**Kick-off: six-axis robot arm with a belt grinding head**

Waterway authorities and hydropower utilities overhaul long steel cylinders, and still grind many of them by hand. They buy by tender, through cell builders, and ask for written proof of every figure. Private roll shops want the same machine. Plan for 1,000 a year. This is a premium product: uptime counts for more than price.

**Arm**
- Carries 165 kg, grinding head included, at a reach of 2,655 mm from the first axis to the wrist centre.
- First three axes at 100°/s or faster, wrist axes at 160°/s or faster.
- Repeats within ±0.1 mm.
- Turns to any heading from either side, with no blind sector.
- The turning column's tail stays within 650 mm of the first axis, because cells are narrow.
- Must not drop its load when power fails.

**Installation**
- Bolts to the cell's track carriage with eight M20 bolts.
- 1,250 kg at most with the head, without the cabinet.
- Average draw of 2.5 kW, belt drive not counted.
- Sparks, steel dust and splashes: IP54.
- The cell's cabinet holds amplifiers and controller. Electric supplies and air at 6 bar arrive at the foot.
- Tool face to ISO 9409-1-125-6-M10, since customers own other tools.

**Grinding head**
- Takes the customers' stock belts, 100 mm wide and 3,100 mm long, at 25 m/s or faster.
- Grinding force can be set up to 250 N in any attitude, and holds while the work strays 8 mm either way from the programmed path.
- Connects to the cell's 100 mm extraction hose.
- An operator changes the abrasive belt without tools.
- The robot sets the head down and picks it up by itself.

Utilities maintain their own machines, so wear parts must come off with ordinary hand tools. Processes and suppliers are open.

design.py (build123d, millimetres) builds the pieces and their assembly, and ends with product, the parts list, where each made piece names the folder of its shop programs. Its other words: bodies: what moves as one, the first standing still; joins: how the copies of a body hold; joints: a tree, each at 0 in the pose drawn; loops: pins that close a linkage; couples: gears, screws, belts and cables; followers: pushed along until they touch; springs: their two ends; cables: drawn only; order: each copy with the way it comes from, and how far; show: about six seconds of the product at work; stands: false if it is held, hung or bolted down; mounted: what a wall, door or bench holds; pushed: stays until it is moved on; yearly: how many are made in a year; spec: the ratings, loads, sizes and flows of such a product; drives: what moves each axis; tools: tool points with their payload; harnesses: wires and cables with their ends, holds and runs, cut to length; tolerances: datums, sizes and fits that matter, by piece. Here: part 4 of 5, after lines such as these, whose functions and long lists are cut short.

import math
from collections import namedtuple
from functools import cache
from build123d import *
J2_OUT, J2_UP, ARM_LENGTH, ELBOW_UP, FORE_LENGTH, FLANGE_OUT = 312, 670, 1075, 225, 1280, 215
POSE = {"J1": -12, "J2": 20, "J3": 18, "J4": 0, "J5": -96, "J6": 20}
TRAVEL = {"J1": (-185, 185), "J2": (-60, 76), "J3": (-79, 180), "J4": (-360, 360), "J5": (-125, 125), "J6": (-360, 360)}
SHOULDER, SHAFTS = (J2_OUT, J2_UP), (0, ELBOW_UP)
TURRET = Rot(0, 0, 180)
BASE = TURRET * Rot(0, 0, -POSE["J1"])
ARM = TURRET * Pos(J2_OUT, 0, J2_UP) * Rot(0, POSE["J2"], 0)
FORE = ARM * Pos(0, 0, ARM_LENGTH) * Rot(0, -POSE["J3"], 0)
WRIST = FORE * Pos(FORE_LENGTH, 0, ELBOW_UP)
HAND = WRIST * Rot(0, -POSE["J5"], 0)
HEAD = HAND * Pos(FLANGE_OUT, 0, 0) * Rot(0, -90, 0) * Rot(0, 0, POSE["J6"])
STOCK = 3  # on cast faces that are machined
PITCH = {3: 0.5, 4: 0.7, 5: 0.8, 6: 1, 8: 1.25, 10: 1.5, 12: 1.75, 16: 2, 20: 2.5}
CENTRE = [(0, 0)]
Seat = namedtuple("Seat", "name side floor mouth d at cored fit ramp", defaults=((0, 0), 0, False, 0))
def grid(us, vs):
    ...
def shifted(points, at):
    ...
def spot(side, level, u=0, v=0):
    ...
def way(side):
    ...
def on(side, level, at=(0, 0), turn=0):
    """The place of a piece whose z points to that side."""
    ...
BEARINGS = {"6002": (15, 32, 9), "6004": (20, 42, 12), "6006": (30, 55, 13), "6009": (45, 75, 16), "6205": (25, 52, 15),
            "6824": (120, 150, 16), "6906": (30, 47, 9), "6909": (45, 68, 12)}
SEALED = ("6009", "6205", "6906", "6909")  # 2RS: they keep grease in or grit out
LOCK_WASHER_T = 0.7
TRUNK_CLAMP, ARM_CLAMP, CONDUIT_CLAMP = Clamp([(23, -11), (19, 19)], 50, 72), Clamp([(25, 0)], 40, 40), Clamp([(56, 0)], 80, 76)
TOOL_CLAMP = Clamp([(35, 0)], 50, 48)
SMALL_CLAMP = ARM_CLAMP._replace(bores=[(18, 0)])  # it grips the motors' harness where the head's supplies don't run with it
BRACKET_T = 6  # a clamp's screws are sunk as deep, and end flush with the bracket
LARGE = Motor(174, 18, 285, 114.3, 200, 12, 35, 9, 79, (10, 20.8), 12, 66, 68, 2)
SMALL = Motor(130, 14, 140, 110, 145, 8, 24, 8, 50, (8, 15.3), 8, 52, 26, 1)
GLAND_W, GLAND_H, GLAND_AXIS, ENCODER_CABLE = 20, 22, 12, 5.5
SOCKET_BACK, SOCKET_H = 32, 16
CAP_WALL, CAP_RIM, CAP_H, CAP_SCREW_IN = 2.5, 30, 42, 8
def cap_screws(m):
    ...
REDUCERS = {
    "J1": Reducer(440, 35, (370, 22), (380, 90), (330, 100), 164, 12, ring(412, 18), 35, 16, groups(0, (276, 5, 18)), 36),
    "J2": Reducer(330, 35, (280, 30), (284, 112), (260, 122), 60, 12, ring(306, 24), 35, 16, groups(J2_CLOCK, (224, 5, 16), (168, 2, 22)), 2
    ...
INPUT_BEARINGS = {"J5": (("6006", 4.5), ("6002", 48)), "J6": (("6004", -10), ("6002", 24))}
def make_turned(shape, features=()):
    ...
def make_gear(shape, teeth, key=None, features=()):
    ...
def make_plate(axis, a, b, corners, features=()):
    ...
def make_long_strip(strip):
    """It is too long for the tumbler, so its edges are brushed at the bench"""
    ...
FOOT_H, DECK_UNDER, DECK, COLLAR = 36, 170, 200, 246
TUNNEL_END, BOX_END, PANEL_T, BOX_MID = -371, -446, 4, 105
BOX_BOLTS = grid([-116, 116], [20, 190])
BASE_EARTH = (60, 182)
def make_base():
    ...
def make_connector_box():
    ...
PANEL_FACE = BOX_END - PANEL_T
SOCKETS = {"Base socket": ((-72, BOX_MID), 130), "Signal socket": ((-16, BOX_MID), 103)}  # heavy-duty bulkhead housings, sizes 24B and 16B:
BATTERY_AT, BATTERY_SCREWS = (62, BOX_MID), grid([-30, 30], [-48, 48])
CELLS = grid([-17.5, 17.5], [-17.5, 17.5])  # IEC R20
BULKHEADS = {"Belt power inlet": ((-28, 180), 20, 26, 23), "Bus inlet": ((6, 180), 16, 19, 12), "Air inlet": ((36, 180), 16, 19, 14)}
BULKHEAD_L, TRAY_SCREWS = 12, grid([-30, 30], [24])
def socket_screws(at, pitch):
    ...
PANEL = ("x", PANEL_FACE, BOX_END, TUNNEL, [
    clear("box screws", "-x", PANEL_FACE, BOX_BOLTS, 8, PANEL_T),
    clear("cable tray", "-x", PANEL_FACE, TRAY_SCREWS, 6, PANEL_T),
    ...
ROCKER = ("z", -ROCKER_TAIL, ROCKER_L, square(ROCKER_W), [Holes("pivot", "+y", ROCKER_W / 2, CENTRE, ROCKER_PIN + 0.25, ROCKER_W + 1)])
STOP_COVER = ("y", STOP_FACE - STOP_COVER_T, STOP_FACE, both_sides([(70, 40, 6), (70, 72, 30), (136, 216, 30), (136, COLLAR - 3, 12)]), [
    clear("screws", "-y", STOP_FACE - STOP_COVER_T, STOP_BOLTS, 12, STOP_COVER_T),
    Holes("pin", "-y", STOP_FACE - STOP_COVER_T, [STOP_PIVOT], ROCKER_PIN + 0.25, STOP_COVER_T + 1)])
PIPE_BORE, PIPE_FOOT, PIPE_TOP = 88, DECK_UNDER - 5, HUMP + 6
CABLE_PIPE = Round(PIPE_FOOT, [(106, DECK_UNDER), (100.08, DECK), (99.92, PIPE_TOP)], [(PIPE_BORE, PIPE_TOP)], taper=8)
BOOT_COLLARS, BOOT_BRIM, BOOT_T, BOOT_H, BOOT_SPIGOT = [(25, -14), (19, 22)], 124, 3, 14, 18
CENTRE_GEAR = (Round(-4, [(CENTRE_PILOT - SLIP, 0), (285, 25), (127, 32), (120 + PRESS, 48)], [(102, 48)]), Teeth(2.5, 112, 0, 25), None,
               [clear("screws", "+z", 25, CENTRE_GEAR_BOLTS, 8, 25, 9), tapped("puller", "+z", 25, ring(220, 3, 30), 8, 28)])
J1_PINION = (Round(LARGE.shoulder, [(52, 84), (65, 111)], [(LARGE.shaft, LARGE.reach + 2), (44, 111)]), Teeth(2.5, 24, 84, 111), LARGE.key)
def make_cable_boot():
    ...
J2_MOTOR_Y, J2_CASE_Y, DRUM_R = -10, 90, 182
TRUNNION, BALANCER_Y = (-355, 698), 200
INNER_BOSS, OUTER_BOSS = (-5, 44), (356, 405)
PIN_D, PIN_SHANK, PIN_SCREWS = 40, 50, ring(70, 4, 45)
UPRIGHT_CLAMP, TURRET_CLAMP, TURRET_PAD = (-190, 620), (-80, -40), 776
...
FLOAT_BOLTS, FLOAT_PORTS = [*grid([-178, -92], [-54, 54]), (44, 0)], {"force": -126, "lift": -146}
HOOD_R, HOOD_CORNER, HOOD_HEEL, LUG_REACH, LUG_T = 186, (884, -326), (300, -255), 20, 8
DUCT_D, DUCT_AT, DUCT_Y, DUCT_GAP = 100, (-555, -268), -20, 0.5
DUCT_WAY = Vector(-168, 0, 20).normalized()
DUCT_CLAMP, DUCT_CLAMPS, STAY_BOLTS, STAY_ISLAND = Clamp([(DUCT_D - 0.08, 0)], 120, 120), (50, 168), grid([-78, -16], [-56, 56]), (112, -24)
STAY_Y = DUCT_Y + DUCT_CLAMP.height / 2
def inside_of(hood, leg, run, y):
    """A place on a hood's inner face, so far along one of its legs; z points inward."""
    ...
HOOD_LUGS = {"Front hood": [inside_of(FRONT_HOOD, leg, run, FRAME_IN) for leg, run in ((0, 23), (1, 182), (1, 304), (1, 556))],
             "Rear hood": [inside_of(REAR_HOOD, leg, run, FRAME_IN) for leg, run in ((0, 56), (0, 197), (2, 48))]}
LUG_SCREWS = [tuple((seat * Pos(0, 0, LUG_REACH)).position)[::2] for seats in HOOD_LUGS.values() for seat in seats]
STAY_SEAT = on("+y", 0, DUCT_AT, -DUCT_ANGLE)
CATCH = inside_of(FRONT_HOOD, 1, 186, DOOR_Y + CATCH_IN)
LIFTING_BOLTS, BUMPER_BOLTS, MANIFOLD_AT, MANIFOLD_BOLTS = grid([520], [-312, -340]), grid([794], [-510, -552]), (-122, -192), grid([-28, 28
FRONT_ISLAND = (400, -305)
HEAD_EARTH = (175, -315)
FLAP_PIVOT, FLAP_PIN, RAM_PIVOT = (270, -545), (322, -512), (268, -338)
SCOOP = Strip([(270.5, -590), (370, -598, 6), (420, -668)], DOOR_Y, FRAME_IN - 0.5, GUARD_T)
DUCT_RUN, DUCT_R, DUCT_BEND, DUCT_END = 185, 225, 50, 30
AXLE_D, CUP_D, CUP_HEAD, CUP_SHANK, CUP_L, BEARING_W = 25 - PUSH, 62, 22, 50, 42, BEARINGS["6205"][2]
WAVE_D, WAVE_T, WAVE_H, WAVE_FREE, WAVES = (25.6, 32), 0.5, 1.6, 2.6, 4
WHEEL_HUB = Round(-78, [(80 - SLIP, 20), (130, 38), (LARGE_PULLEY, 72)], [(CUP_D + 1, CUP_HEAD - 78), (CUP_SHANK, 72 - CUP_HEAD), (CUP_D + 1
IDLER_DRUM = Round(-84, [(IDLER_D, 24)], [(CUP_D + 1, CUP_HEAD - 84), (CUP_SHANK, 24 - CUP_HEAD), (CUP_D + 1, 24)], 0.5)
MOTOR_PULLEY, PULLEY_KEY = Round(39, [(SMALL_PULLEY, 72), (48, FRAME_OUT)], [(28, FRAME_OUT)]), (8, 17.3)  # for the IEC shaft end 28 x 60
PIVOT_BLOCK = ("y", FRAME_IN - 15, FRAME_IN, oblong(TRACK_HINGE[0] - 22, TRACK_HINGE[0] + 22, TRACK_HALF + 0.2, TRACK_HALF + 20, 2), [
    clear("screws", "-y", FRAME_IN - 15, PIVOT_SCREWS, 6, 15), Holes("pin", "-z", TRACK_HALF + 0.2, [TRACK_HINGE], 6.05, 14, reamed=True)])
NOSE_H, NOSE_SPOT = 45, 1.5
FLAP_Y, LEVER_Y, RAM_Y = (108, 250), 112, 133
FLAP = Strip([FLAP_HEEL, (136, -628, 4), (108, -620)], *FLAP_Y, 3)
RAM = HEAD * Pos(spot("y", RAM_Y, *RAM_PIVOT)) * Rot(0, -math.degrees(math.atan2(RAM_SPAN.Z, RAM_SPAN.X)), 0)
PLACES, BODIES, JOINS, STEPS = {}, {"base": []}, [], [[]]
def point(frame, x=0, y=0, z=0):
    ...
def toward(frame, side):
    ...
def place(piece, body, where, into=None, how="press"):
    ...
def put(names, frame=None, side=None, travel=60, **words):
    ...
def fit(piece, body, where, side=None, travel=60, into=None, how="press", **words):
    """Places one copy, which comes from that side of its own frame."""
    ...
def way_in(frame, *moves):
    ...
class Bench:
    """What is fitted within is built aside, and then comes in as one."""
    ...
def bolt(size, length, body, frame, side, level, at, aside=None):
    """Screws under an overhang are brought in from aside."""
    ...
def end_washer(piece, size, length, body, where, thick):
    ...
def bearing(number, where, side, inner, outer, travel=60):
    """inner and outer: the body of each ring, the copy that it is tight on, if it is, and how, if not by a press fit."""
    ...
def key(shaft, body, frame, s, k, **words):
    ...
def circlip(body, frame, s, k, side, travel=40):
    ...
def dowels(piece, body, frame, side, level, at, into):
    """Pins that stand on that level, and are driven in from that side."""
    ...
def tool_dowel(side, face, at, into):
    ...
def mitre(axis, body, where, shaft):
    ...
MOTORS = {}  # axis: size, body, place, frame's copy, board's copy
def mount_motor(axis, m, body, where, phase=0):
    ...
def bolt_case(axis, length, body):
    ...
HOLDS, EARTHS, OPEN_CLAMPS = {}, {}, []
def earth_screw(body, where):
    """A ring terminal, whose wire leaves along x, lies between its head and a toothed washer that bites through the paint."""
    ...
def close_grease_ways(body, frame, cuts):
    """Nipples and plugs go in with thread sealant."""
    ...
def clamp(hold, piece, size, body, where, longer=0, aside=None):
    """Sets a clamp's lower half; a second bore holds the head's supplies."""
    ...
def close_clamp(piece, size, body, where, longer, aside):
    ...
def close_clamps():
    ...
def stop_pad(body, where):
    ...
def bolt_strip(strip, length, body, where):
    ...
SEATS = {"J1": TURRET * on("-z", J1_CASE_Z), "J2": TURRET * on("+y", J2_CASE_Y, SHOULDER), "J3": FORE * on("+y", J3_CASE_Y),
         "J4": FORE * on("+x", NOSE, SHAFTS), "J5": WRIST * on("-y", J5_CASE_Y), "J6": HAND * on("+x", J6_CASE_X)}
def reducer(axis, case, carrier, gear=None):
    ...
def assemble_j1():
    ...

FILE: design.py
def assemble_j2():
    with Bench("J2 reducer", TURRET, "+y", 60):
        reducer("J2", "turret", "lower arm")
    bolt_case("J2", 55, "turret")
    with Bench("lower arm", ARM, "+y", 200):
        fit("Lower arm", "lower arm", ARM)
        for seat in J2_PADS:
            stop_pad("lower arm", ARM * seat)
    bolt(16, 60, "lower arm", ARM, "+y", J2_FLOOR, REDUCERS["J2"].out_bolts)
    mount_motor("J2", LARGE, "turret", TURRET * on("+y", J2_MOTOR_Y, SHOULDER, 180), 180)
    rod = CAN * on("+x", ROD_REAR)
    with Bench("balancer", CAN, "+z", 400):
        fit("Balancer can", "balancer", CAN)
        for s, side in ((1, "+y"), (-1, "-y")):
            fit("Trunnion bush", "balancer", CAN * on(side, s * CAN_BOSS), "+z", 30, "Balancer can-1")
        with Bench("spring pack", CAN, "+x", 480):  # closed in a press
            fit("Balancer front plate", "balancer", CAN)
            guide = CAN * on("+x", 0)
            with Bench("rod guide", CAN, "-x", 60):
                fit("Rod guide", "balancer", guide)
                for piece, x, side in (("Rod bush", GUIDE_REAR, "-z"), ("Rod bush", ROD_GUIDE.inside[1][1], "+z"), ("Rod wiper", ROD_GUIDE.inside[2][1], "+z")):
                    fit(piece, "balancer", guide * Pos(0, 0, x), side, 50, "Rod guide-1")
            bolt(8, 25, "balancer", guide, "-z", CAN_FRONT - 10, GUIDE_BOLTS)
            fit("Balancer rod", "balancer rod", rod, "+z", 490)
            fit("Rod lock nut", "balancer rod", rod * Pos(0, 0, ROD_L - ROD_NUT_T), "+z")
            fit("Rod eye", "balancer rod", CAN * Pos(CRANK.length, 0, 0), "+x")
            for name in SPRINGS:
                fit(f"Balancer {name} spring", "balancer", rod, "-z", 440)
            fit("Balancer piston", "balancer rod", rod, "-z")
            bolt(20, 40, "balancer rod", rod, "-z", -10, CENTRE)
        bolt(16, 60, "balancer", CAN, "+x", CAN_FACE - 4, CAN_BOLTS)
        close_grease_ways("balancer", CAN, CAN_CUTS)
        fit("Balancer lid", "balancer", CAN, "-x")
        bolt(6, 20, "balancer", CAN, "-x", CAN_REAR - CAN_LID_T, CAN_LID_BOLTS)
        fit("Rod stop screw, nylon patch", "balancer", CAN * on("-x", CAN_REAR + 2 - ROD_STOP_L), "+z", 40)  # backed out, clear of the piston's screw
    for piece, body, where in (("Trunnion pin", "turret", TURRET * on("+y", OUTER_BOSS[1], TRUNNION)), ("Trunnion pin", "turret", TURRET * on("-y", INNER_BOSS[0], TRUNNION)),
                               ("Crank pin", "lower arm", ARM * on("+y", FORK[3], CRANK_PIN))):
        fit(piece, body, where, "+z", 120)
        bolt(6, 16, body, where, "+z", PIN_HEAD - 5, PIN_SCREWS)
    for where in PLACES["Trunnion pin"]:
        close_grease_ways("turret", where, TRUNNION_PIN_CUTS)


def assemble_j3():
    with Bench("forearm", FORE, "-y", 120):
        fit("Forearm", "forearm", FORE)
        stop_pad("forearm", FORE * on("-x", GEAR_FACE, J3_PAD_AT, 90))
        stop_pad("forearm", FORE * J3_DOWN_PAD)
        with Bench("J3 reducer", FORE, "+y", 80):
            reducer("J3", "forearm", "lower arm")
        bolt_case("J3", 55, "forearm")
    bolt(12, 50, "lower arm", ARM, "+y", J3_FLOOR, shifted(REDUCERS["J3"].out_bolts, ELBOW))
    close_grease_ways("lower arm", ARM, ARM_CUTS)
    mount_motor("J3", LARGE, "forearm", FORE * on("+y", J3_MOTOR_Y))


LINE = FORE * on("+x", 0, SHAFTS)  # the nested shafts' axis
J6_PHASE = -POSE["J5"]  # bending the wrist turns the inner shaft
J6_LINE = LINE * Rot(0, 0, J6_PHASE)


def assemble_wrist_drive():
    j4, j5, j6 = LONG_SHAFTS.values()
    with Bench("outer shaft", FORE, "-x", 1100):
        fit("J4 shaft", "J4 shaft", LINE)
        bearing("6009", LINE * Pos(0, 0, J4_BEARING_X), "-z", ("J4 shaft", "J4 shaft-1"), ("forearm", None))
        key("J4 shaft-1", "J4 shaft", LINE, j4, 0)
        fit("J4 wheel", "J4 shaft", LINE, "-z", 40, "J4 shaft-1")
    with Bench("seal carrier", FORE, "+x", 90):
        fit("Seal carrier", "forearm", LINE, into="Forearm-1", how="glue")
        fit("J4 shaft seal", "forearm", LINE * Pos(0, 0, SEAL_CARRIER.inside[0][1]), "+z", 20, "Seal carrier-1")
    bearing("6909", LINE * Pos(0, 0, J4_FRONT_X), "+z", ("J4 shaft", "J4 shaft-1"), ("forearm", "Seal carrier-1", "glue"))
    key("J4 shaft-1", "J4 shaft", LINE, j4, 1)
    with Bench("J4 reducer", FORE, "+x", 60):
        reducer("J4", "forearm", "wrist", "J4 shaft")
    bolt_case("J4", 55, "forearm")
    circlip("J4 shaft", LINE, j4, 0, "+z", 60)
    with Bench("inner shafts", FORE, "+x", 1150):
        fit("J5 shaft", "J5 shaft", LINE)
        fit("J5 stub shaft", "J5 shaft", LINE, "+z", 70, "J5 shaft-1")
        for x in STEADIES:  # each is pushed to its depth on a mandrel
            with Bench(f"steady at {x}", FORE, "+x", FORE_LENGTH - x):
                fit("Steady bush", "J5 shaft", LINE * Pos(0, 0, x))
                for z in STEADY_RINGS:
                    fit("Steady O-ring", "J5 shaft", LINE * Pos(0, 0, x + z), into="J5 shaft-1" if x < SPLICE_X else "J5 stub shaft-1", in_place="opened")
        bearing("6906", WRIST * on("+x", J4_OUT_X), "+z", ("J5 shaft", "J5 stub shaft-1"), ("wrist", None), 230)
        fit("Neck cartridge", "wrist", WRIST * on("+x", 0), "+z", 230)
        bearing("6906", WRIST * on("+x", NECK_BEARING), "+z", ("J5 shaft", "J5 stub shaft-1"), ("wrist", None))
        mitre("J5", "J5 shaft", LINE * on("-z", FORE_LENGTH), "J5 stub shaft-1")
        with Bench("innermost shaft", FORE, "+x", 1370):
            fit("J6 shaft", "J6 shaft", J6_LINE)
            fit("J6 stub shaft", "J6 shaft", J6_LINE, "+z", 50, "J6 shaft-1")
            circlip("J6 shaft", J6_LINE, STUB_SHAFTS["J6"], 0, "+z")
            bearing("6002", WRIST * on("+x", -MITRE_SHOULDER), "+z", ("J6 shaft", None), ("J5 shaft", "J5 mitre gear-1"))
            mitre("J6", "J6 shaft", J6_LINE * on("-z", FORE_LENGTH), "J6 stub shaft-1")
    bearing("6906", LINE * Pos(0, 0, J5_BEARING_X), "-z", ("J5 shaft", "J5 shaft-1"), ("J4 shaft", None), 90)
    for axis, line in (("J5", LINE), ("J6", J6_LINE)):
        body, s = f"{axis} shaft", LONG_SHAFTS[axis]
        if s is j6:
            circlip("J5 shaft", LINE, j5, 0, "-z", 60)
            circlip(body, line, s, 0, "-z", 60)
        key(f"{body}-1", body, line, s, 0, path=way_in(line, (4.5, 0, 0), (0, 0, -80)))
        fit(f"{axis} wheel", body, line, "-z", 80, f"{body}-1")
    bearing("6002", LINE * Pos(0, 0, GEAR_FACE - 9), "-z", ("J6 shaft", "J6 shaft-1"), ("forearm", None))
    dowels("Plate dowel", "forearm", FORE, "-x", GEAR_FACE + 12, PLATE_DOWELS, "Forearm-1")
    fit("Motor plate", "forearm", FORE, "-x", 100)
    bolt(10, 30, "forearm", FORE, "-x", MOTOR_FACE + 11, PLATE_BOLTS)
    for axis, sockets in (("J4", 180), ("J5", 180), ("J6", 90)):
        mount_motor(axis, SMALL, "forearm", FORE * on("+x", MOTOR_FACE, WRIST_MOTORS[axis], sockets), 180 / PINIONS[axis][1].count - J6_PHASE * (axis == "J6"))


def cross_cartridge(piece, housing, body, where, line):
    shaft = fit("Cross shaft", body, line)
    bearing("6002", line * Pos(0, 0, MITRE_BEARING), "-z", (body, shaft), (housing, None))
    mitre("J6", body, line, shaft)
    fit(piece, housing, where, "+z", 80)
    bearing("6002", line * Pos(0, 0, 65), "+z", (body, shaft), (housing, None))
    key(shaft, body, line, CROSS_SHAFT, 1, path=way_in(line, (5, 0, 0), (0, 0, 30)))


def mitre_input(axis, carrier, apex):
    """The front bearing is bonded against the shoulder that the mesh pushes it onto; the rear one slides."""
    body, seat, ((front, z0), (rear, z1)) = f"{axis} input", SEATS[axis], INPUT_BEARINGS[axis]
    with Bench(body, seat, "-z", 80):
        gear = fit(f"{axis} reducer input gear", body, seat)
        bearing(rear, seat * Pos(0, 0, z1), "+z", (body, gear), (carrier, None))
        bearing(front, seat * Pos(0, 0, z0), "-z", (body, gear), (carrier, f"{axis} reducer carrier-1", "glue"))
        mitre(axis, body, apex, gear)


def assemble_wrist():
    first, idler, second = (HAND * on("+y", 0, (x, 0)) for x in (0, IDLER_X, J6_APEX))
    fit("Wrist housing", "wrist", WRIST, "+x", 280)
    for p in REDUCERS["J4"].out_bolts:
        bolt(12, 55, "wrist", WRIST, "+x", NECK_FLANGE, [p], (0, *p))
    with Bench("J5 reducer", WRIST, "-y", 80):
        reducer("J5", "wrist", "hand")
        mitre_input("J5", "hand", WRIST * on("-y", 0))
    bolt(8, 35, "wrist", WRIST, "+y", DISC_FACE - STOCK, REDUCERS["J5"].case_bolts)
    with Bench("cross cartridge", WRIST, "+y", 60):
        cross_cartridge("Cross cartridge", "wrist", "J6 cross shaft", WRIST * on("+y", 0), first)
    bolt(5, 12, "wrist", WRIST, "+y", 53, SLEEVE_BOLTS)
    fit("Hand", "hand", HAND, "+y", 260)
    fit("Cheek seal", "hand", first * Pos(0, 0, CHEEK_SEAL_Y), "+z", 60, "Hand-1")  # it slides onto its land over a fitting sleeve
    bearing("6909", first * Pos(0, 0, CHEEK_BEARING_Y), "+z", ("wrist", "Cross cartridge-1"), ("hand", None))
    circlip("wrist", first, CHEEK_JOURNAL, 0, "+z")
    fit("Side plate", "hand", HAND, "-y")
    dowels("Bridge dowel", "hand", HAND, "-y", BRIDGE_Y + 20, BRIDGE_DOWELS, "Hand-1")
    bolt(10, 25, "hand", HAND, "-y", SIDE_FACE + 9, REDUCERS["J5"].out_bolts + BRIDGE_BOLTS)
    with Bench("hand cartridge", HAND, "+y", 110):
        cross_cartridge("Hand cartridge", "hand", "J6 hand shaft", second, second)
    fit("Set screw M6x8, thread lock", "hand", HAND * Pos(*CARTRIDGE_SCREW, HAND_CARTRIDGE.outside[0][0] / 2 + 8), "+z", 20)
    fit("Idler stud", "hand", idler, "+z", 60, "Hand-1")
    with Bench("wrist idler", HAND, "+y", 40):
        fit("Idler gear", "J6 idler", idler * Rot(0, 0, 180 / 28))
        bearing("6002", idler * Pos(0, 0, IDLER_BEARING_Y), "-z", ("hand", None), ("J6 idler", "Idler gear-1"))
        fit("Bore circlip 32", "J6 idler", idler * Pos(0, 0, IDLER_GROOVE.z0 + 0.05), "-z", 20)
    fit("Wrist gear", "J6 cross shaft", first, "+z", 50, "Cross shaft-1")
    fit("Wrist gear", "J6 hand shaft", second, "+z", 50, "Cross shaft-2")
    for body, line, y in (("J6 cross shaft", first, WRIST_GEAR[1].z1), ("hand", idler, 97), ("J6 hand shaft", second, WRIST_GEAR[1].z1)):
        end_washer("Wrist end washer", 5, 10, body, line * Pos(0, 0, y), 2)
    fit("Gear cover", "hand", HAND, "+y")
    bolt(6, 16, "hand", HAND, "+y", CHEEK_OUT + COVER_T, COVER_SCREWS)
    with Bench("J6 reducer", HAND, "+x", 60):
        reducer("J6", "hand", "flange")
        mitre_input("J6", "flange", HAND * on("+x", J6_APEX))
    bolt_case("J6", 35, "hand")
    with Bench("tool flange", HEAD, "-z", 60):
        tool_dowel("-z", 0, TOOL_DOWEL, fit("Tool flange", "flange", HEAD))
    bolt(8, 20, "flange", HEAD, "-z", 9, REDUCERS["J6"].out_bolts)
    close_grease_ways("forearm", FORE, FORE_CUTS + MOTOR_PLATE[-1])
    close_grease_ways("wrist", WRIST, WRIST_CUTS)
    close_grease_ways("hand", HAND, HAND_CUTS + GEAR_COVER[-1])


def dress_arm():
    fit("Turret cable bracket", "turret", TURRET, "+z", 30)
    bolt(8, 20, "turret", TURRET, "+z", TURRET_PAD + BRACKET_T, TURRET_BRACKET_BOLTS)
    clamp("turret", "Trunk clamp", TRUNK_CLAMP, "turret", TURRET * on("+z", TURRET_PAD + BRACKET_T, TURRET_CLAMP))
    clamp("upright", "Trunk clamp", TRUNK_CLAMP, "turret", TURRET * on("-y", 5, UPRIGHT_CLAMP, 90), 5)
    for name, p, aside in (("hump", HUMP_CLAMP, (300, -60, 0)), ("shelf", SHELF_CLAMP, None)):
        clamp(name, "Small harness clamp", SMALL_CLAMP, "turret", TURRET * on("+z", SHELF_TOP, p, 90), aside=aside)
    clamp("tail", "Conduit clamp", CONDUIT_CLAMP, "turret", TURRET * on("+y", TAIL_PAD, TAIL_CLAMP))
    for name, piece, size, p in zip(("lower", "upper"), ("Small harness clamp", "Harness clamp"), (SMALL_CLAMP, ARM_CLAMP), ARM_CLAMPS):
        clamp(name, piece, size, "lower arm", ARM * on("+y", ARM_PAD, p, -90))
    conduit_rail(1, "upper")
    fit("Elbow cable bracket", "forearm", ELBOW_SIDE, "+z")
    bolt_strip(ELBOW_BRACKET, 16, "forearm", ELBOW_SIDE)
    clamp("elbow", "Harness clamp", ARM_CLAMP, "forearm", ELBOW_SIDE * on("-x", ELBOW_LEG, (0, ELBOW_CLAMP_UP), 180))
    clamp("flank", "Small harness clamp", SMALL_CLAMP, "forearm", FORE * on("-y", -SIDE_PAD, FORE_CLAMP, 180), 5)
    put([place("Junction post", "forearm", FORE * Pos(*p, TOP_PAD)) for p in JUNCTION_BOLTS], FORE, "+z")
    fit("Junction plate", "forearm", FORE, "+z")
    bolt(10, 55, "forearm", FORE, "+z", JUNCTION_Z, JUNCTION_BOLTS)
    box = FORE * Pos(0, 0, JUNCTION_Z)
    fit("Junction box", "forearm", box, "+z")
    bolt(6, 10, "forearm", box, "+z", 2, JUNCTION_FEET)
    fit("Junction box lid", "forearm", box, "+z")
    bolt(4, 10, "forearm", box, "+z", JUNCTION_H, JUNCTION_LID_SCREWS)
    fit("Valve plate", "forearm", FORE, "+z", 20)
    bolt(10, 20, "forearm", FORE, "+z", VALVE_Z, VALVE_BOLTS)
    conduit_bracket("forearm", CHUTE_SEAT)
    for p, piece in zip(REGULATORS, 2 * list(REGULATOR_H)):
        fit(piece, "forearm", FORE * Pos(*p, VALVE_Z), "+z", 70)
        bolt(6, 12, "forearm", FORE, "+z", VALVE_Z + 6, shifted(REGULATOR_FEET, p))
        fit("Air gauge", "forearm", FORE * Pos(*p, VALVE_Z + REGULATOR_H[piece]), "+z")
    for p in ISLANDS:
        valve_island("forearm", FORE * Pos(*p, VALVE_Z), 12)


def conduit_rail(k, name):
    fit(f"{name.capitalize()} conduit bracket", "lower arm", ARM_SIDE * Rot(0, 0, 180), "+z")
    bolt_strip(rail(k), 16, "lower arm", ARM_SIDE * Rot(0, 0, 180))
    clamp(f"{name} rail", "Conduit clamp", CONDUIT_CLAMP, "lower arm", ARM * on("+y", ARM_PAD + RAIL_H + BRACKET_T, (CONDUIT_X, RAILS[k]), -90))


def conduit_bracket(body, where):
    fit("Wrist conduit bracket", body, where, "+z")
    bolt_strip(CHUTE, 14, body, where)
    clamp(body, "Conduit clamp", CONDUIT_CLAMP, body, where * Pos(CHUTE_X, 0, CHUTE_Z) * Rot(0, CHUTE_SLOPE, 0) * Pos(0, 0, CHUTE.t))


def valve_island(body, where, screw):
    fit("Valve island", body, where, "+z")
    bolt(6, screw, body, where, "+z", 6, ISLAND_FEET)

WHEEL, IDLER, BELT_MOTOR = HEAD * on("+y", 0, WHEEL_AT), HEAD * on("+y", 0, IDLER_AT), HEAD * on("+y", FRAME_OUT, BELT_MOTOR_AT, 180)
TRACK, FLOAT = HEAD * Pos(spot("y", 0, *IDLER_AT)), HEAD * Pos(spot("y", 0, *WHEEL_AT)) * Rot(0, FLOAT_LEAN, 0)
DUCT = HEAD * Plane(spot("y", DUCT_Y, *DUCT_AT) + DUCT_WAY * DUCT_GAP, DUCT_WAY.cross(Vector(0, 1, 0)), DUCT_WAY).location
DUCT_MOUTH = DUCT * Pos(DUCT_R, 0, DUCT_RUN) * Rot(0, DUCT_BEND, 0) * Pos(-DUCT_R, 0, DUCT_END)


def assemble_tensioner():
    fit("Tracking spring", "flange", TRACK * on("+y", TRACK_Y[1], TRACK_SPRING), "-z", 30)
    with Bench("tensioner", HEAD, "-y", 60):
        plate = fit("Tracking plate", "tracking", TRACK)
        for side in ("+z", "-z"):
            dowels("Tracking pin", "tracking", TRACK, side, way(side).Z * (TRACK_HALF - 12), [TRACK_HINGE], plate)
        for half_turn in (0, 180):
            fit("Pivot block", "flange", TRACK * Pos(TRACK_HINGE[0], 0, 0) * Rot(0, half_turn, 0) * Pos(-TRACK_HINGE[0], 0, 0), "+z", 30)
        put([place("Tension slide body", "tracking", TRACK), place("Tension slide table", "tensioner", TRACK)], HEAD, "-y")
        bolt(8, 20, "tracking", TRACK, "-y", 57, SLIDE_BOLTS)
    bolt(6, 30, "flange", TRACK, "-y", PIVOT_BLOCK[1], [(x, s * z) for x, z in PIVOT_SCREWS for s in (1, -1)])
    with Bench("tracking knob", HEAD, "+y", 40):
        fit("Tracking knob", "tracking knob", TRACK * on("+y", TRACK_Y[1] + 40, TRACK_KNOB))
        fit("Tracking lock nut", "lock nut", TRACK * on("+y", FRAME_OUT, TRACK_KNOB), "-z", 40)
    fit("Idler axle", "tensioner", IDLER, "-z")
    bolt(8, 16, "tensioner", IDLER, "-z", 34, AXLE_BOLTS)


def assemble_hoods():
    for piece, seats in HOOD_LUGS.items():
        with Bench(piece.lower(), HEAD, "-y", 200):  # TIG welded, as is the door
            hood = fit(piece, "flange", HEAD)
            for seat in seats:
                fit("Hood lug", "flange", HEAD * seat, "+z", 10, hood, "weld")
            if piece == "Front hood":
                fit("Hood lug", "flange", HEAD * CATCH * Rot(-90, 0, 0) * Pos(0, 0, -LUG_REACH), "-y", 10, hood, "weld")
    bolt(6, 30, "flange", HEAD, "+y", FRAME_OUT, LUG_SCREWS)


def hang_duct():
    fit("Duct stay", "flange", HEAD * STAY_SEAT, "+z", 80)
    bolt(8, 25, "flange", HEAD * STAY_SEAT, "+z", FRAME_OUT + BRACKET_T, STAY_BOLTS)
    seats = [HEAD * STAY_SEAT * on("-z", STAY_Y, (x, 0)) for x in DUCT_CLAMPS]
    for seat in seats:
        fit("Duct clamp half", "flange", seat * on("-z", DUCT_CLAMP.height / 2), "-z", 20, "Dust duct-1", "clamp")
    put([place("Dust duct", "flange", DUCT)], HEAD, "-y", 140)
    for seat in seats:
        close_clamp("Duct clamp", DUCT_CLAMP, "flange", seat, 0, None)
    fit("Hose cuff", "flange", DUCT_MOUTH, "+z", 40, "Dust duct-1", "clamp")


def close_guard():
    put([place("Guard spacer", "flange", HEAD * on("+y", 0, p)) for p in SPACERS], HEAD, "-y", 200)
    bolt(8, 25, "flange", HEAD, "+y", FRAME_OUT - 9, SPACERS)
    hang_duct()
    fit("Abrasive belt", "flange", HEAD, "-y", 130)
    with Bench("door", HEAD, "-y", 200):
        door = fit("Guard door", "flange", HEAD)
        for piece in ("Dust pan", "Spark scoop"):
            fit(piece, "flange", HEAD, "+y", 30, door, "weld")
        JOINS.append(["Spark scoop-1", "Dust pan-1", "weld"])
        for y in (SCOOP.y0, SCOOP.y1 - GUARD_T):
            fit("Scoop cheek", "flange", HEAD * inside_of(SCOOP, 1, 0, y), "+z", 20, "Spark scoop-1", "weld")
        fit("Door tab", "flange", HEAD * CATCH, "-z", 10, door, "weld")
    put([place("Door knob", "flange", HEAD * on("-y", DOOR_Y - GUARD_T, p)) for p in SPACERS], HEAD, "-y", 30)
    fit("Catch knob", "flange", HEAD * CATCH * on("-z", -2 * GUARD_T), "+z", 30)


def assemble_head():
    fit("Tool adapter", "flange", HEAD, "-z", 40)
    bolt(10, 25, "flange", HEAD, "-z", ADAPTER_Z + 11, TOOL_BOLTS)
    with Bench("changer master", HEAD, "-z", 60):
        tool_dowel("+z", ADAPTER_Z, CHANGER_DOWEL, fit("Tool changer master", "flange", HEAD))
    bolt(10, 40, "flange", HEAD, "-z", CHANGER_Z + 14, MASTER_BOLTS)
    with Bench("belt head", HEAD, "-z", 80):
        fit("Head frame", "flange", HEAD)
        for x in GUSSETS:
            fit("Head gusset", "flange", HEAD * Pos(x, 0, 0), "+y")
        bolt(8, 35, "flange", HEAD, "-y", FRAME_IN, grid(GUSSETS, [-215]))
        put([place("Belt motor", "flange", BELT_MOTOR), place("Belt motor grille", "flange", BELT_MOTOR), place("Belt motor rotor", "belt rotor", BELT_MOTOR)], HEAD, "+y", 80)
        mount = HEAD * Pos(spot("y", 0, *BELT_MOTOR_AT))
        put([place("Motor washer", "flange", mount * on("-y", FRAME_IN, p)) for p in BELT_MOTOR_BOLTS], HEAD, "-y", 20)
        put([place("Motor screw, thread lock", "flange", mount * on("-y", FRAME_IN - WASHER_T, p)) for p in BELT_MOTOR_BOLTS], HEAD, "-y", MOTOR_SCREW_L + 5)
        with Bench("belt jack", HEAD, "+x", 60):
            fit("Jack screw", "flange", mount * on("+x", MOTOR_FLANGE_R + JACK_L, (JACK_Y, 0)))
            fit("Jack lock nut", "flange", mount * on("+x", JACK_X[1], (JACK_Y, 0)), "-z", JACK_L)
            fit("Jack block", "flange", mount, "-x", JACK_L)
        bolt(6, 35, "flange", mount, "-y", FRAME_IN, JACK_SCREWS)
        fit("Motor pulley", "belt rotor", BELT_MOTOR * Pos(0, 0, -FRAME_OUT), "-z", 80)
        end_washer("Pulley washer", 10, 25, "belt rotor", HEAD * on("-y", MOTOR_PULLEY.start, BELT_MOTOR_AT), 4)
        put([place("Force slide body", "flange", FLOAT), place("Force slide table", "force slide", FLOAT)], HEAD, "+y")
        bolt(6, 30, "flange", FLOAT, "+y", FLOAT_TOP - 8, FLOAT_BOLTS)
        fit("Wheel axle", "force slide", FLOAT * on("+y", 0), "+z", 220)
        bolt(8, 16, "force slide", FLOAT, "+y", FLOAT_TOP + 4, AXLE_BOLTS)
        assemble_hoods()
        assemble_tensioner()
        for piece, shape, body, fixed, where in (("Wheel hub", WHEEL_HUB, "contact wheel", "force slide", WHEEL), ("Idler drum", IDLER_DRUM, "belt idler", "tensioner", IDLER)):
            with Bench(body, HEAD, "-y", 170):
                hub = fit(piece, body, where)
                for mouth in (where * on("+z", shape.outside[-1][1]), where * on("-z", shape.start)):
                    cup = fit("Bearing cup", body, mouth, "+z", 30, hub)
                    bearing("6205", mouth * Pos(0, 0, -BEARING_W), "+z", (fixed, None), (body, cup))
            fit("Wave spring", fixed, mouth, "+z", 20)
            end_washer("Small end washer", 8, 20, fixed, mouth * Pos(0, 0, WAVE_H), 3)
        fit("Drive belt", "flange", HEAD, in_place="wound")  # it is endless, and goes over the pulleys with the motor slid forward
        fit("Contact wheel", "contact wheel", WHEEL, "-z", 130)
        bolt(8, 30, "contact wheel", WHEEL, "-z", BELT_Y[1] - 14, HUB_BOLTS)
        close_guard()
        for piece, where, size, length, top, at in (("Lifting lug", HEAD, 8, 30, 12, LIFTING_BOLTS), ("Nose bumper", HEAD, 6, 35, 20, BUMPER_BOLTS),
                                                    ("Air manifold", HEAD * Pos(spot("y", 0, *MANIFOLD_AT)), 6, 45, 30, MANIFOLD_BOLTS)):
            fit(piece, "flange", where, "+y")
            bolt(size, length, "flange", where, "+y", FRAME_OUT + top, at)
        fit("Nose cover", "flange", HEAD, "+y")
        bolt(6, 60, "flange", HEAD, "+y", FRAME_OUT + NOSE_H - NOSE_SPOT, NOSE_BOLTS)
        fit("Belt hatch", "flange", HEAD * on("+y", FRAME_OUT, HATCH_AT), "+z")
        bolt(6, 20, "flange", HEAD, "+y", FRAME_OUT + 10, shifted(HATCH_SCREWS, HATCH_AT))
        valve_island("flange", HEAD * on("+y", FRAME_OUT, FRONT_ISLAND, 90), 16)
        valve_island("flange", HEAD * STAY_SEAT * on("+z", STAY_Y + BRACKET_T, STAY_ISLAND, -90), 12)
        earth_screw("flange", HEAD * on("+y", FRAME_OUT, HEAD_EARTH, 180))
        fit("Flap post", "flange", HEAD * on("+y", 0, FLAP_PIVOT), "+z")
        fit("Cylinder post", "flange", HEAD * on("+y", 0, RAM_PIVOT), "+z")
        with Bench("spark flap", HEAD, "+y", 60):  # MIG welded
            fit("Flap lever", "spark flap", HEAD)
            fit("Spark flap", "spark flap", HEAD, "-z", 30, "Flap lever-1", "weld")
            fit("Flap lip", "spark flap", HEAD * inside_of(FLAP, 0, 0, FLAP.y1), "-z", 20, "Spark flap-1", "weld")
        fit("Lever post", "spark flap", HEAD * on("+y", 0, FLAP_PIN), "+z")
        put([place("Flap cylinder", "flap cylinder", RAM), place("Flap cylinder rod", "flap rod", RAM)], HEAD, "+y")
        for length, body, y, p in ((40, "flange", LEVER_Y + 8.5, FLAP_PIVOT), (55, "flange", RAM_Y + 6.2, RAM_PIVOT), (30, "spark flap", RAM_Y + 6.2, FLAP_PIN)):
            end_washer("Small end washer", 8, length, body, HEAD * on("+y", y, p), 3)
        dowels("Plate dowel", "flange", HEAD, "+z", FRAME_TOP - 12, FRAME_DOWELS, "Head frame-1")
        with Bench("top plate", HEAD, "+z", 60):
            tool_dowel("-z", TOP_Z, CHANGER_DOWEL, fit("Tool changer tool side", "flange", HEAD))
            fit("Head top plate", "flange", HEAD, "-z")
            bolt(10, 25, "flange", HEAD, "-z", FRAME_TOP + 11, TOOL_SIDE_BOLTS)
        bolt(10, 40, "flange", HEAD, "+z", TOP_Z, TOP_BOLTS + GUSSET_BOLTS)
    clamp("changer", "Tool cable clamp", TOOL_CLAMP, "flange", HEAD * on("+y", MASTER_PAD, MASTER_CLAMP, 180), 5)
    conduit_bracket("hand", HAND * on("-y", SIDE_FACE, HAND_CHUTE_AT, HAND_CHUTE_TURN))


def close_harness():
    close_clamps()
    conduit_rail(0, "lower")  # it bridges the harness's lower clamp
    HOLDS["lower rail"]["after"] = HOLDS["lower rail"]["by"]
    close_clamps()
    fit("Cable cover", "lower arm", ARM_SIDE, "+z")
    bolt_strip(CABLE_COVER, 12, "lower arm", ARM_SIDE)
    fit("Trunk cover", "turret", UPRIGHT_SIDE, "+z")
    bolt_strip(TRUNK_COVER, 12, "turret", UPRIGHT_SIDE)


def close_base():
    """The turret's clamps are still open: the bundles are let 300 down through the pipe, and drawn up again as the panel slides in. In service, too, the turret's top clamp is opened first."""
    earth_screw("base", BASE * on("-x", TUNNEL_END, BASE_EARTH, 90))
    fit("Connector box", "base", BASE, "-x")
    with Bench("connector panel", BASE, "-x", 320):
        fit("Connector panel", "base", BASE)
        for piece, (at, pitch) in SOCKETS.items():
            fit(piece, "base", BASE * on("-x", PANEL_FACE, at), "+z")
            bolt(4, 8, "base", BASE, "-x", PANEL_FACE - 4, socket_screws(at, pitch))
        holder = BASE * on("-x", PANEL_FACE, BATTERY_AT)
        put([place(piece, "base", holder) for piece in ("Battery box", "Battery lid")] + [place("Battery cell", "base", holder * Pos(*p, -54)) for p in CELLS], holder, "+z", 80)
        bolt(4, 8, "base", holder, "+z", 4, BATTERY_SCREWS)
        put([place(piece, "base", BASE * on("-x", PANEL_FACE, at)) for piece, (at, *_) in BULKHEADS.items()], BASE, "-x", 30)
        fit("Base cable bracket", "base", BASE, "+x", 30)
        bolt(6, 10, "base", BASE, "-x", PANEL_FACE, TRAY_SCREWS)
        clamp("base", "Trunk clamp", TRUNK_CLAMP, "base", BASE * on("+z", BASE_CLAMP[1], (BASE_CLAMP[0], 0)))
        close_clamp(*OPEN_CLAMPS.pop())
    bolt(8, 90, "base", BASE, "-x", PANEL_FACE, BOX_BOLTS)


def close_motors():
    for m, body, where, *_ in MOTORS.values():
        seat = where * on("-z", -m.length)
        fit(f"{'Large' if m is LARGE else 'Small'} encoder cap", body, seat, "+z")
        bolt(4, 10, body, seat, "+z", CAP_WALL, cap_screws(m))


for stage in (assemble_j1, assemble_j2, assemble_j3, assemble_wrist_drive, assemble_wrist, dress_arm, assemble_head, close_base, close_harness, close_motors):
    stage()


def copies(piece, shape):
    return [where * shape for where in PLACES[piece]]


# ---------------------------------------------------------------- wiring
# Supply, but for the battery, is from the cabinet, which holds the fuses and breakers, and whose two-channel stop circuit cuts the servo power and lets the brakes close:
#   power socket   J1 to J3 amplifiers, 400 V, 18 A each -> 40 A contacts 1 to 12  -> 4 x 4 mm2   -> M23 on each large motor
#                  J4 to J6 amplifiers, 400 V, 6 A each  -> 16 A contacts 13 to 24 -> 4 x 1 mm2   -> M23 on each wrist motor
#                  brake outputs, 90 V DC, 0.5 A each    -> 16 A contacts 25 to 36 -> 2 x 0.5 mm2 -> the same plugs
#                  protective earth -> each motor's fourth contact -> its plug;  the socket's frame, 37 -> a screw of its own in the base
#   signal socket  5 V, 0.1 A and one RS-485 pair for each encoder -> screened cable -> J1 of its encoder board
#   battery box    6 V from four R20 cells, which keep the encoder counts -> 1 A fuse -> signal socket -> the same cables
#   three inlets   400 V, 8 A from the cell's inverter -> junction box -> changer -> belt motor, whose earth is strapped to the head's frame
#                  24 V, 1 A and the valve bus         -> junction box -> regulators, valve islands and changer;  air at 6 bar -> regulators -> valves -> changer -> head
# The motors give 1.67 N m an ampere: these are the currents at rated torque, which is not had at full speed; for a second they rise 2.5 times.
def end(copy, by, frame, at, out, **words):
    words = {k: toward(frame, v) if k in ("row", "exit") else v for k, v in words.items()}
    return {"on": copy, "by": by, "at": point(frame, *at), "out": toward(frame, out), **words}


def breakout(frame, at, along):
    return {"at": point(frame, *at), "along": toward(frame, along)}


def via(frame, *points):
    return [point(frame, *p) for p in points]


def sleeved(*run, cover="sleeve"):
    return {"via": list(run), "cover": cover}


def motor_wiring(harness, k, name, lead):
    """Power plug, encoder gland and their fork at one motor; lead is the way from the plug to the fork."""
    m, body, where, frame, board = MOTORS[name]
    socket = Vector(m.side / 2 + SOCKET_H, 0, SOCKET_BACK - m.length)
    fork = socket + (40, 0, 0) + Vector(lead).normalized() * 110
    plug, strip, encoder = f"{name} motor", f"{name} cores", f"{name} encoder"
    harness["ends"] |= {plug: end(frame, "M23", where, socket, "+x", exit=lead, fitted_in_place=True, keyed="coded inserts"),
                        encoder: {"board": board, "ref": "J1", "fitted_in_place": True},
                        strip: {"by": "strip", "body": body, **breakout(where, (m.side / 2 - 14, 0, -m.length - GLAND_AXIS), "+x")}}
    harness["holds"] |= {name: breakout(where, fork, lead), f"{name} gland": {"by": frame, **breakout(where, (m.side / 2 - 2, 0, -m.length - GLAND_AXIS), "+x")}}
    harness["runs"] += [sleeved(name, 100, plug), [name, 235, *via(where, socket + (70, 0, 0)), f"{name} gland", 12, strip, m.side / 2 - 49, encoder]]
    size, amps = ("4", 18) if m is LARGE else ("1", 6)
    # In the power socket each large motor has a 40 A module to itself; the wrist motors, and after them all brakes, share the 16 A modules
    winding, brake = 4 * k, 4 * len(MOTORS) + 2 * k
    cores = [("U", winding + 1, size, "black", amps), ("V", winding + 2, size, "brown", amps), ("W", winding + 3, size, "grey", amps), ("PE", winding + 4, size, "green-yellow", 0),
             ("BK+", brake + 1, "0.5", "black", 0.5), ("BK-", brake + 2, "0.5", "blue", 0.5)]
    # The cores are insulated with ETFE, so that those of all six motors bear their rated currents in one bundle
    harness["wires"] += [[f"{name} {net}", f"power.{contact}", f"{plug}.{n}", f"{mm2} mm2 {colour} ETFE flex 600 V", load] for n, (net, contact, mm2, colour, load) in enumerate(cores, 1)]
    pairs = [("+5V", "red"), ("GND", "black"), ("RS485_A", "white"), ("RS485_B", "brown"), ("VBAT", "pink"), ("GND", "grey")]
    harness["wires"] += [[net, f"{strip}.{n}", f"{encoder}.{n}", f"0.14 mm2 {colour}", 0.1] for n, (net, colour) in enumerate(pairs, 1)]
    harness["wires"] += [[net, f"battery.{2 * k + n}", f"signal.{6 * k + 4 + n}", f"AWG24 {colour}", 0.1] for n, (net, colour) in enumerate(pairs[4:], 1)]
    harness["cables"].append({"kind": "6x0.14 screened twisted pair robot cable", "d": ENCODER_CABLE, "from": "signal", "to": strip,
                              "cores": [[net, str(6 * k + n), str(n), colour, 0.1] for n, (net, colour) in enumerate(pairs, 1)]})


# The belt motor's cable and the bus are screened from end to end; each screen is clamped all round in its connector's metal shell.
MAINS = [("BELT U", "brown", 8), ("BELT V", "black", 8), ("BELT W", "grey", 8), ("PE", "green-yellow", 0)]


def mains_cable(a, b):
    return {"kind": "4x2.5 screened robot cable", "d": 10.1, "from": a, "to": b, "cores": [[net, str(n), str(n), *rest] for n, (net, *rest) in enumerate(MAINS, 1)]}


def bus_cable(a, b):
    cores = [("+24V", "brown", 1), ("BUS A", "white", 0.1), ("0V", "blue", 1), ("BUS B", "black", 0.1)]
    return {"kind": "4x0.34 yellow screened twisted pair robot cable", "d": 5.7, "from": a, "to": b, "cores": [[net, str(n), str(n), *rest] for n, (net, *rest) in enumerate(cores, 1)]}


def air_hose(a, b):
    return {"kind": "blue PU hose 8x5", "d": 8, "from": a, "to": b}


def pilot_hose(a, b):
    return {"kind": "blue PU hose 6x4", "d": 6, "from": a, "to": b}


def regulator_end(k, side):
    piece = list(REGULATOR_H)[k % 2]
    return end(f"{piece}-{k // 2 + 1}", "fitting", FORE * Pos(*REGULATORS[k], VALVE_Z + 34), way(side) * (22.5 if side == "-x" else 20), side)


def tool_port(name):
    return end("Tool changer tool side-1", "fitting", HEAD, spot("y", TOOL_PORT_Y, *TOOL_PORTS[name]), "+y")


def manifold_end(at, out):
    return end("Air manifold-1", "fitting", PLACES["Air manifold"][0], at, out)


def box_end(k):
    side, level, at, by = JUNCTION_SOCKETS[k]
    return end("Junction box-1", by, FORE * Pos(0, 0, JUNCTION_Z) * on(side, level, at), (0, 0, 10), "+z", fitted_in_place=True, keyed="inlets have pins, outlets sockets")


def island_end(n, by, x, y):
    """A socket or port at either end of a valve island, or with x = 0 a valve's outlet on its top."""
    at, out = ((x * 36, y, 18), (x, 0, 0)) if x else ((22, y, 62), "+z")
    return end(f"Valve island-{n}", by, PLACES["Valve island"][n - 1], at, out, fitted_in_place=True, keyed="inlets have pins, outlets sockets")


def earth_end(body):
    washer, where = EARTHS[body]
    return end(washer, "ring M6", where, (0, 0, LOCK_WASHER_T), "+x", row="+z")


def through_j1(k):
    y = BOOT_COLLARS[k][1]
    return via(BASE, (-40, y, 105), (0, y, DECK), (0, y, PIPE_TOP - 30), (0, y, PIPE_TOP + 40))


def jumper(name, cable, a, b, length, points, **words):
    return {"name": name, "ends": {"a": a, "b": b}, "runs": [["a", length, *points, "b"]], "cables": [cable("a", "b")], **words}


# Through J1 both bundles hang in loose sleeves from a clamp above the J1 motor: 900 free, of which 600 along the axis, take its 185 degrees each way.
CONDUIT, INLETS = "conduit 42", ("inverter", "cell bus", "cell air")
ARM_HARNESS = {
    "name": "Arm", "after": HOLDS["hand"]["by"],
    "ends": {**{name: end(f"{piece}-1", "heavy-duty", BASE, spot("x", PANEL_FACE + 14, *SOCKETS[piece][0]), "+x", row="+z", amps=amps, fitted_in_place=True, keyed="coding pins")
                for name, amps, piece in zip(("power", "signal"), (40, 10), SOCKETS)},
             "battery": end("Battery box-1", "lead", BASE, spot("x", PANEL_FACE + 62, *BATTERY_AT), "+x", row="+z", pitch=3),
             "earth": earth_end("base"),
             **{name: end(f"{piece}-1", by, BASE, spot("x", PANEL_FACE + BULKHEAD_L, *BULKHEADS[piece][0]), "+x")
                for name, by, piece in zip(INLETS, ("M23", "M12 4", "fitting"), BULKHEADS)},
             "box power": box_end(0), "box bus": box_end(1),
             "air": regulator_end(0, "-x")},
    "holds": {**{name: HOLDS[name] for name in ("turret", "turret tool", "upright", "upright tool", "hump", "shelf", "lower", "upper", "elbow", "flank", "tail", "lower rail", "upper rail")},
              **{name: {**HOLDS[name], "after": "@connector panel"} for name in ("base", "base tool")},
              "tunnel": breakout(BASE, (-235, -11, 75), "+x"), "tunnel tool": breakout(BASE, (-215, 21, 82), (2, 0, -1)),
              "shoulder": breakout(TURRET, (-179, -20, 570), "-z"), "feed": breakout(TURRET, (-290, TAIL_PAD + 36, 496), "+x"),
              "ridge": breakout(FORE, (290, 40, 364), "-y"), "far side": breakout(FORE, (285, -85, 360), "-y"), "rear": breakout(FORE, (70, -135, 250), "-x")},
    "runs": [sleeved("power", 165, "tunnel"), sleeved("signal", 150, "tunnel"), ["battery", 180, "tunnel"], ["tunnel", 220, *via(BASE, (-330, 15, 100), (-372, 50, 125)), "earth"],
             sleeved("tunnel", 76, "base"), sleeved("base", 915, *through_j1(0), *via(TURRET, (0, -45, 720)), "turret"),
             sleeved("turret", 255, *via(TURRET, (-165, -42, 760)), "upright", 50, "shoulder"),
             sleeved("shoulder", 330, *via(TURRET, (-165, -45, 520), (-145, -55, 560)), "J1"),
             sleeved("shoulder", 525, *via(TURRET, (-130, -50, 480), (0, -68, 490), (85, -80, 550), (115, -105, 610)), "J2"),
             sleeved("shoulder", 395, *via(TURRET, (-140, -18, 500), (-60, 10, 480), (-15, 85, 452), (30, 140, 426)), "hump", 148, "shelf",
                     780, *via(TURRET, (95, 420, 435), (200, 420, 530)), *via(ARM, (-20, 365, 80), (15, 348, 230)), "lower", 552, "upper",
                     620, *via(ARM, (20, 400, 1010)), *via(FORE, (30, 420, 60), (95, 345, 180)), "elbow", 380, *via(FORE, (265, 260, 325), (290, 130, 362)), "ridge",
                     127, "far side", 225, *via(FORE, (250, -135, 295)), "flank", 61, "rear"),
             sleeved("rear", 300, *via(FORE, (25, -190, 235), (110, -260, 190)), "J3"),
             sleeved("rear", 225, "J4"), sleeved("rear", 200, "J5"),
             sleeved("rear", 425, *via(FORE, (-40, -165, 350), (-190, -120, 410)), "J6"),
             sleeved("inverter", 220, "tunnel tool"), ["cell bus", 225, "tunnel tool"], ["cell air", 255, "tunnel tool"], sleeved("tunnel tool", 57, "base tool"),
             sleeved("base tool", 910, *through_j1(1), *via(TURRET, (0, -16, 700)), "turret tool"),
             sleeved("turret tool", 280, *via(TURRET, (-185, -18, 765)), "upright tool", 770, *via(TURRET, (-240, -20, 480), (-340, 30, 430), (-375, 250, 450), (-360, 400, 485)), "feed"),
             sleeved("feed", 101, "tail", 1000, *via(TURRET, (60, 470, 470)), *via(ARM, (-40, 470, -40)), "lower rail", 440, "upper rail", cover=CONDUIT), sleeved("upper rail", 155, "upper"),
             ["ridge", 225, *via(FORE, (330, 0, 370), (385, 60, 388)), "air"],
             sleeved("far side", 325, *via(FORE, (275, -230, 400)), "box power"), ["far side", 220, *via(FORE, (275, -190, 410)), "box bus"]],
    "wires": [["PE", "power.37", "earth.1", "4 mm2 green-yellow flex 600 V", 0]],
    "cables": [mains_cable("inverter", "box power"), bus_cable("cell bus", "box bus"), air_hose("cell air", "air")],
}
for k, branch in enumerate([("J1", (0, 1, 1)), ("J2", (0, -0.4, 1)), ("J3", (0, -1, 0)), ("J4", (0, 0, 1)), ("J5", (0, 0, 1)), ("J6", (0, 1, 0))]):
    motor_wiring(ARM_HARNESS, k, *branch)

AIR_SOURCES = {"force": regulator_end(0, "-y"), "air": island_end(1, "fitting", 0, -24), "lift": regulator_end(2, "-y"), "lock": island_end(2, "fitting", 0, -24), "release": island_end(2, "fitting", 0, -8)}
DRESS_PACK = {
    "name": "Dress pack", "after": HOLDS["hand"]["by"],
    "ends": {"box power": box_end(2), "bus": box_end(4), **AIR_SOURCES,
             "changer power": end("Tool changer master-1", "M23", HEAD, (-152, MODULE_SIDE, -41), "+y", exit=(5, 0, -2)),  # an angled plug
             "changer bus": end("Tool changer master-1", "M12 4", HEAD, (-118, MODULE_SIDE, -41), "+y"),
             **{f"changer {name}": end("Tool changer master-1", "fitting", HEAD, (*at, MODULE_TOP), "+z") for name, at in MASTER_PORTS.items()}},
    "holds": {**{name: HOLDS[name] for name in ("forearm", "hand", "changer")},
              "plate": breakout(CHUTE_SEAT, (85, 0, 21), (5, 0, -6)), "fan": breakout(HEAD, (-10, 129, -27), "-x")},
    "runs": [["box power", 345, *via(FORE, (480, -90, 465), (570, -120, 445)), "plate"], ["bus", 395, *via(FORE, (470, -45, 460), (575, -105, 450)), "plate"],
             *[[name, length, *via(FORE, (x, -20, 415)), "plate"] for name, length, x in (("force", 300, 500), ("lift", 265, 570))],
             *[[name, length, *via(FORE, (660, y, 470)), "plate"] for name, length, y in (("lock", 230, -85), ("release", 245, -65))],
             ["air", 340, *via(FORE, (670, 20, 480), (620, -70, 465)), "plate"],
             sleeved("plate", 50, "forearm", 1950, *via(FORE, (700, -400, 130), (780, -620, 0), (950, -700, 20), (1200, -420, 130)), "hand", cover=CONDUIT),
             # The loop round J6 is long enough for a full turn each way, and a thinner conduit keeps its hoses from kinking
             sleeved("hand", 1520, *via(HEAD, (320, -110, 130), (480, 50, 170), (310, 210, 70)), "changer", 50, "fan", cover="conduit 26"),
             ["fan", 145, "changer power"], ["fan", 140, *via(HEAD, (-90, 128, -40)), "changer bus"],
             *[["fan", 115 - x - y, *via(HEAD, (-95, 112, -5), (x, y + 45, 28)), f"changer {name}"] for name, (x, y) in MASTER_PORTS.items()]],
    "cables": [mains_cable("box power", "changer power"), bus_cable("bus", "changer bus"), *[(air_hose if name == "air" else pilot_hose)(name, f"changer {name}") for name in AIR_SOURCES]],
}
HARNESSES = [
    ARM_HARNESS, DRESS_PACK,
    jumper("Belt power", mains_cable, end("Tool changer tool side-1", "M23", HEAD, (MODULE_END, 20, -100), "-x"), end("Belt motor-1", "M23", BELT_MOTOR, (65, 132, 125), "+x"), 420,
           via(HEAD, (-290, 90, -105), (-270, 200, -220))),
    jumper("Head bus feed", bus_cable, end("Tool changer tool side-1", "M12 4", HEAD, (124, 10, -121), "+x"), island_end(3, "M12 4", -1, 20), 345, via(HEAD, (280, 70, -105), (365, 115, -140))),
    jumper("Head air feed", air_hose, tool_port("air"), manifold_end((14, FRAME_OUT + 30, 4), "+y"), 190, via(HEAD, (-70, 185, -145))),
    *[jumper(f"{name.capitalize()} air", pilot_hose, tool_port(name), end("Force slide body-1", "fitting", FLOAT, (x, FRAME_OUT + 22, FLOAT_SIDE), "+z"), length,
             via(HEAD, (70, y, -135), (300, y, -215), (540, y - 25, -285)), after="Air manifold-1") for (name, x), y, length in zip(FLOAT_PORTS.items(), (185, 168), (800, 745))],
    jumper("Valve bus", bus_cable, box_end(3), island_end(2, "M12 4", -1, 12), 315, via(FORE, (400, 5, 430), (520, -20, 385))),
    jumper("Valve bus link", bus_cable, island_end(2, "M12 4", 1, 12), island_end(1, "M12 4", 1, -20), 145, via(FORE, (810, 15, 385))),
    *[jumper(f"{name} setpoint", bus_cable, box_end(5 + n), end(f"Precision regulator-{n + 1}", "M12 4", PLACES["Precision regulator"][n], REGULATOR_SOCKET, "+y"), length, via(FORE, *bight))
      for n, (name, length, bight) in enumerate((("Force", 325, [(385, 120, 470), (425, 215, 470)]), ("Lift", 410, [(385, 170, 425), (490, 255, 445)])))],
    jumper("Valve air", air_hose, regulator_end(1, "+y"), island_end(1, "fitting", 1, 24), 505, via(FORE, (570, 190, 420), (740, 190, 415), (800, 135, 390))),
    jumper("Lock air", air_hose, regulator_end(3, "+y"), island_end(2, "fitting", 1, -20), 670, via(FORE, (660, 165, 385), (810, 185, 375), (880, 60, 385), (830, -55, 385))),
    *[jumper(f"Flap air {name}", air_hose, island_end(3, "fitting", 0, y), end("Flap cylinder-1", "fitting", RAM, (x, 19, 0), "+y"), length, via(HEAD, bight))
      for name, y, x, length, bight in (("out", -24, 40, 215, (335, 235, -350)), ("back", -8, 122, 290, (355, 250, -395)))],
    {"name": "Head bus", "ends": {"a": island_end(3, "M12 4", -1, -20), "b": island_end(4, "M12 4", -1, -16)}, "cables": [bus_cable("a", "b")],
     "holds": {name: {"tie": "Head top plate-1", **breakout(HEAD, (x, y + 10, FRAME_TOP + 10), "-x")} for name, (x, y) in zip(("front", "middle", "rear"), TIE_HOLES)},
     "runs": [["a", 270, *via(HEAD, (340, 135, -185)), "front", 205, "middle", 205, "rear", 505, *via(HEAD, (-560, 125, -130)), "b"]]},
    jumper("Front air", air_hose, manifold_end((38, FRAME_OUT + 15, 4), "+x"), end("Valve island-3", "fitting", PLACES["Valve island"][2], (-20, 32, 20), "+y"), 490,
           via(HEAD, (20, 140, -205), (170, 160, -245), (290, 135, -275))),
    jumper("Rear air", air_hose, manifold_end((-14, FRAME_OUT + 30, 4), "+y"), island_end(4, "fitting", -1, 16), 655, via(HEAD, (-190, 185, -190), (-420, 150, -165), (-590, 115, -160))),
    jumper("Tension air", air_hose, island_end(4, "fitting", 0, -24), end("Tension slide body-1", "fitting", TRACK, spot("y", TRACK_Y[0], *SLIDE_PORT), "+y"), 510, via(HEAD, (-600, 200, -295), (-420, 215, -270), (-338, 160, -248))),
    {"name": "Head earth", "ends": {"motor": end("Belt motor-1", "lead", BELT_MOTOR, (-55, 140, 85), "-x"), "frame": earth_end("flange")},
     "runs": [["motor", 170, *via(HEAD, (90, 150, -290)), "frame"]], "wires": [["PE", "motor.1", "frame.1", "2.5 mm2 green-yellow flex 600 V", 0]]},
]


# ---------------------------------------------------------------- motion
def hinge(name, parent, frame, side, at=(0, 0, 0), body=None, **words):
    return {"name": name, "type": "hinge", "on": parent, "moves": body or name, "at": point(frame, *at), "axis": toward(frame, side), **words}


def slide(name, parent, frame, side, at, stroke):
    return {**hinge(name, parent, frame, side, at), "type": "slide", "range": stroke}


def on_knob(name, parent, **words):
    return {**hinge(name, parent, TRACK, "+y", spot("y", FRAME_OUT, *TRACK_KNOB), **words), "type": "screw", "pitch": PITCH[8]}

def axis(name, parent, body, frame, side, at):
    return hinge(name, parent, frame, side, at, body, range=[limit - POSE[name] for limit in TRAVEL[name]])


def geared(follows, drive, ratio, *between):
    return {"follows": follows, "drive": drive, "ratio": ratio, "between": list(between)}


def reduced(follows, name, sense):
    return {**geared(follows, name, sense * REDUCERS[name].ratio, f"{name} reducer input gear-1", f"{name} reducer carrier-1"), "unit": True}


def servo(name, rated, peak, speed):
    frame = MOTORS[name][3]
    return {"joint": name, "by": [frame.replace("frame", "stator"), frame.replace("frame", "rotor")], "rated": rated, "peak": peak, "speed": speed, "brake": True}


def made(folder, material, finish, **words):
    return {"folder": folder, "material": material, "finish": finish, **words}


def bought(name, finish, grams, material="steel", **words):
    return {"bought": name, "finish": finish, "material": material, "grams": grams, **words}


def thread(male, d, pitch, start, stop):
    return [{"male": male, "d": d, "pitch": pitch, "from": start, "to": stop}]


def seat_limits(cuts, *placed, within=0.05):
    """Bored seats are held to H7, those that the cutter circles to H8; those named set a gear mesh or a common axis, and are placed within that zone."""
    return {"general": "ISO 2768-mK", "features": [
        {"at": list(spot(f.side, (f.floor + f.mouth) / 2, *f.at)), "d": f.d, "size": "H7" if f.d <= 100 else "H8", **({"position": within} if f.name.endswith(placed) else {})}
        for f in cuts if isinstance(f, Seat) and f.fit]}


def ball_bearing(number, grams):
    return bought("deep groove ball bearing {}{} C3, {} x {} x {}".format(number, " 2RS" * (number in SEALED), *BEARINGS[number]), "steel", grams)


def o_ring(bore, cord):
    return bought(f"O-ring {bore} x {cord}, NBR 70, stretched onto its groove", "black rubber", round(0.0031 * (bore + cord) * cord ** 2, 1), "rubber")


YELLOW, DARK, GREY, LIGHT, BLACK, RED = "#e9c10e paint", "#45423f paint", "#6f7379 paint", "#9a9895 paint", "#161616 paint", "#c4232b plastic"
DUCTILE, IRON, CAST_ALU, ALU, ALU_SHEET = "ductile iron", "cast iron", "aluminium A356", "aluminium 6061-T6", "aluminium 5052-H32"
GEAR_STEEL, SHAFT_STEEL, C45, MILD, S355 = "case-hardening steel 16MnCr5", "alloy steel 42CrMo4", "steel C45", "mild steel S235", "structural steel S355"
LARGE_MOTOR = "AC servo motor 400 V 4.3 kW, 30 N m at 18 A, 4000 rpm at most, flange 174, with 60 N m twin-disc brake and encoder magnet"
SMALL_MOTOR = "AC servo motor 400 V 1.8 kW, 10 N m at 6 A, 4000 rpm at most, flange 130, with 12 N m brake and encoder magnet"
INDUCTION_MOTOR = "IEC induction motor 112M B14, 4 kW, 2900 rpm, 400 V"
CHANGER = "robot tool changer 300 kg, fail-safe ball lock with sensor, with modules for 400 V 13 A, bus and three self-sealing air ports"
SLIDE, RAM_NAME = "air slide table, cylinder bore 32, stroke 25, 6 bar", "round air cylinder, bore 32, stroke 25, 6 bar"
FORCE_SLIDE = "air slide table on sealed ball guides, low-friction cylinder bore 32, stroke 20, 6 bar"
BATTERY = "battery box with four R20 cells, 6 V, with 1 A fuse and six pairs of leads"


def reducer_name(name):
    return f"{name} two-stage cycloidal reducer {REDUCERS[name].d}, ratio {REDUCERS[name].ratio}, with angular contact main bearings and lip seal"


if __name__ == "__main__":
    assembly = Compound(children=[
        *copies("Base", make_base()),  # Base
        *copies("Connector box", make_connector_box()),  # Connector box
        *copies("Connector panel", make_plate(*PANEL)),  # Connector panel
        *copies("Base cable bracket", make_long_strip(BASE_BRACKET)),  # Base cable bracket
        *copies("Cable pipe", make_turned(CABLE_PIPE)),  # Cable pipe
        *copies("Cable boot", make_cable_boot()),  # Cable boot
        *copies("J1 stop rocker", make_plate(*ROCKER)),  # J1 stop rocker
        *copies("J1 stop cover", make_plate(*STOP_COVER)),  # J1 stop cover
        *copies("J1 centre gear", make_gear(*CENTRE_GEAR)),  # J1 centre gear
        *copies("J1 pinion", make_gear(*J1_PINION)),  # J1 pinion
        *copies("Turret", make_turret()),  # Turret
        *copies("Turret cable bracket", make_plate(*TURRET_BRACKET)),  # Turret cable bracket
        *copies("Lower arm", make_lower_arm()),  # Lower arm
        *copies("Balancer can", make_balancer_can()),  # Balancer can
        *copies("Balancer front plate", make_balancer_front_plate()),  # Balancer front plate
        *copies("Balancer lid", make_plate(*CAN_LID)),  # Balancer lid
        *copies("Rod guide", make_turned(ROD_GUIDE, ROD_GUIDE_CUTS)),  # Rod guide
        *copies("Balancer rod", make_turned(ROD, ROD_CUTS)),  # Balancer rod
        *copies("Balancer piston", make_turned(PISTON, PISTON_CUTS)),  # Balancer piston
        *copies("Balancer outer spring", make_spring(*SPRINGS["outer"][:2])),  # Balancer outer spring
        *copies("Balancer middle spring", make_spring(*SPRINGS["middle"][:2])),  # Balancer middle spring
        *copies("Balancer inner spring", make_spring(*SPRINGS["inner"][:2])),  # Balancer inner spring
        *copies("Trunnion pin", make_turned(TRUNNION_PIN, TRUNNION_PIN_CUTS)),  # Trunnion pin
        *copies("Crank pin", make_turned(CRANK_PIN_SHAPE, PIN_CUTS)),  # Crank pin
        *copies("Forearm", make_forearm()),  # Forearm
        *copies("Motor plate", make_plate(*MOTOR_PLATE)),  # Motor plate
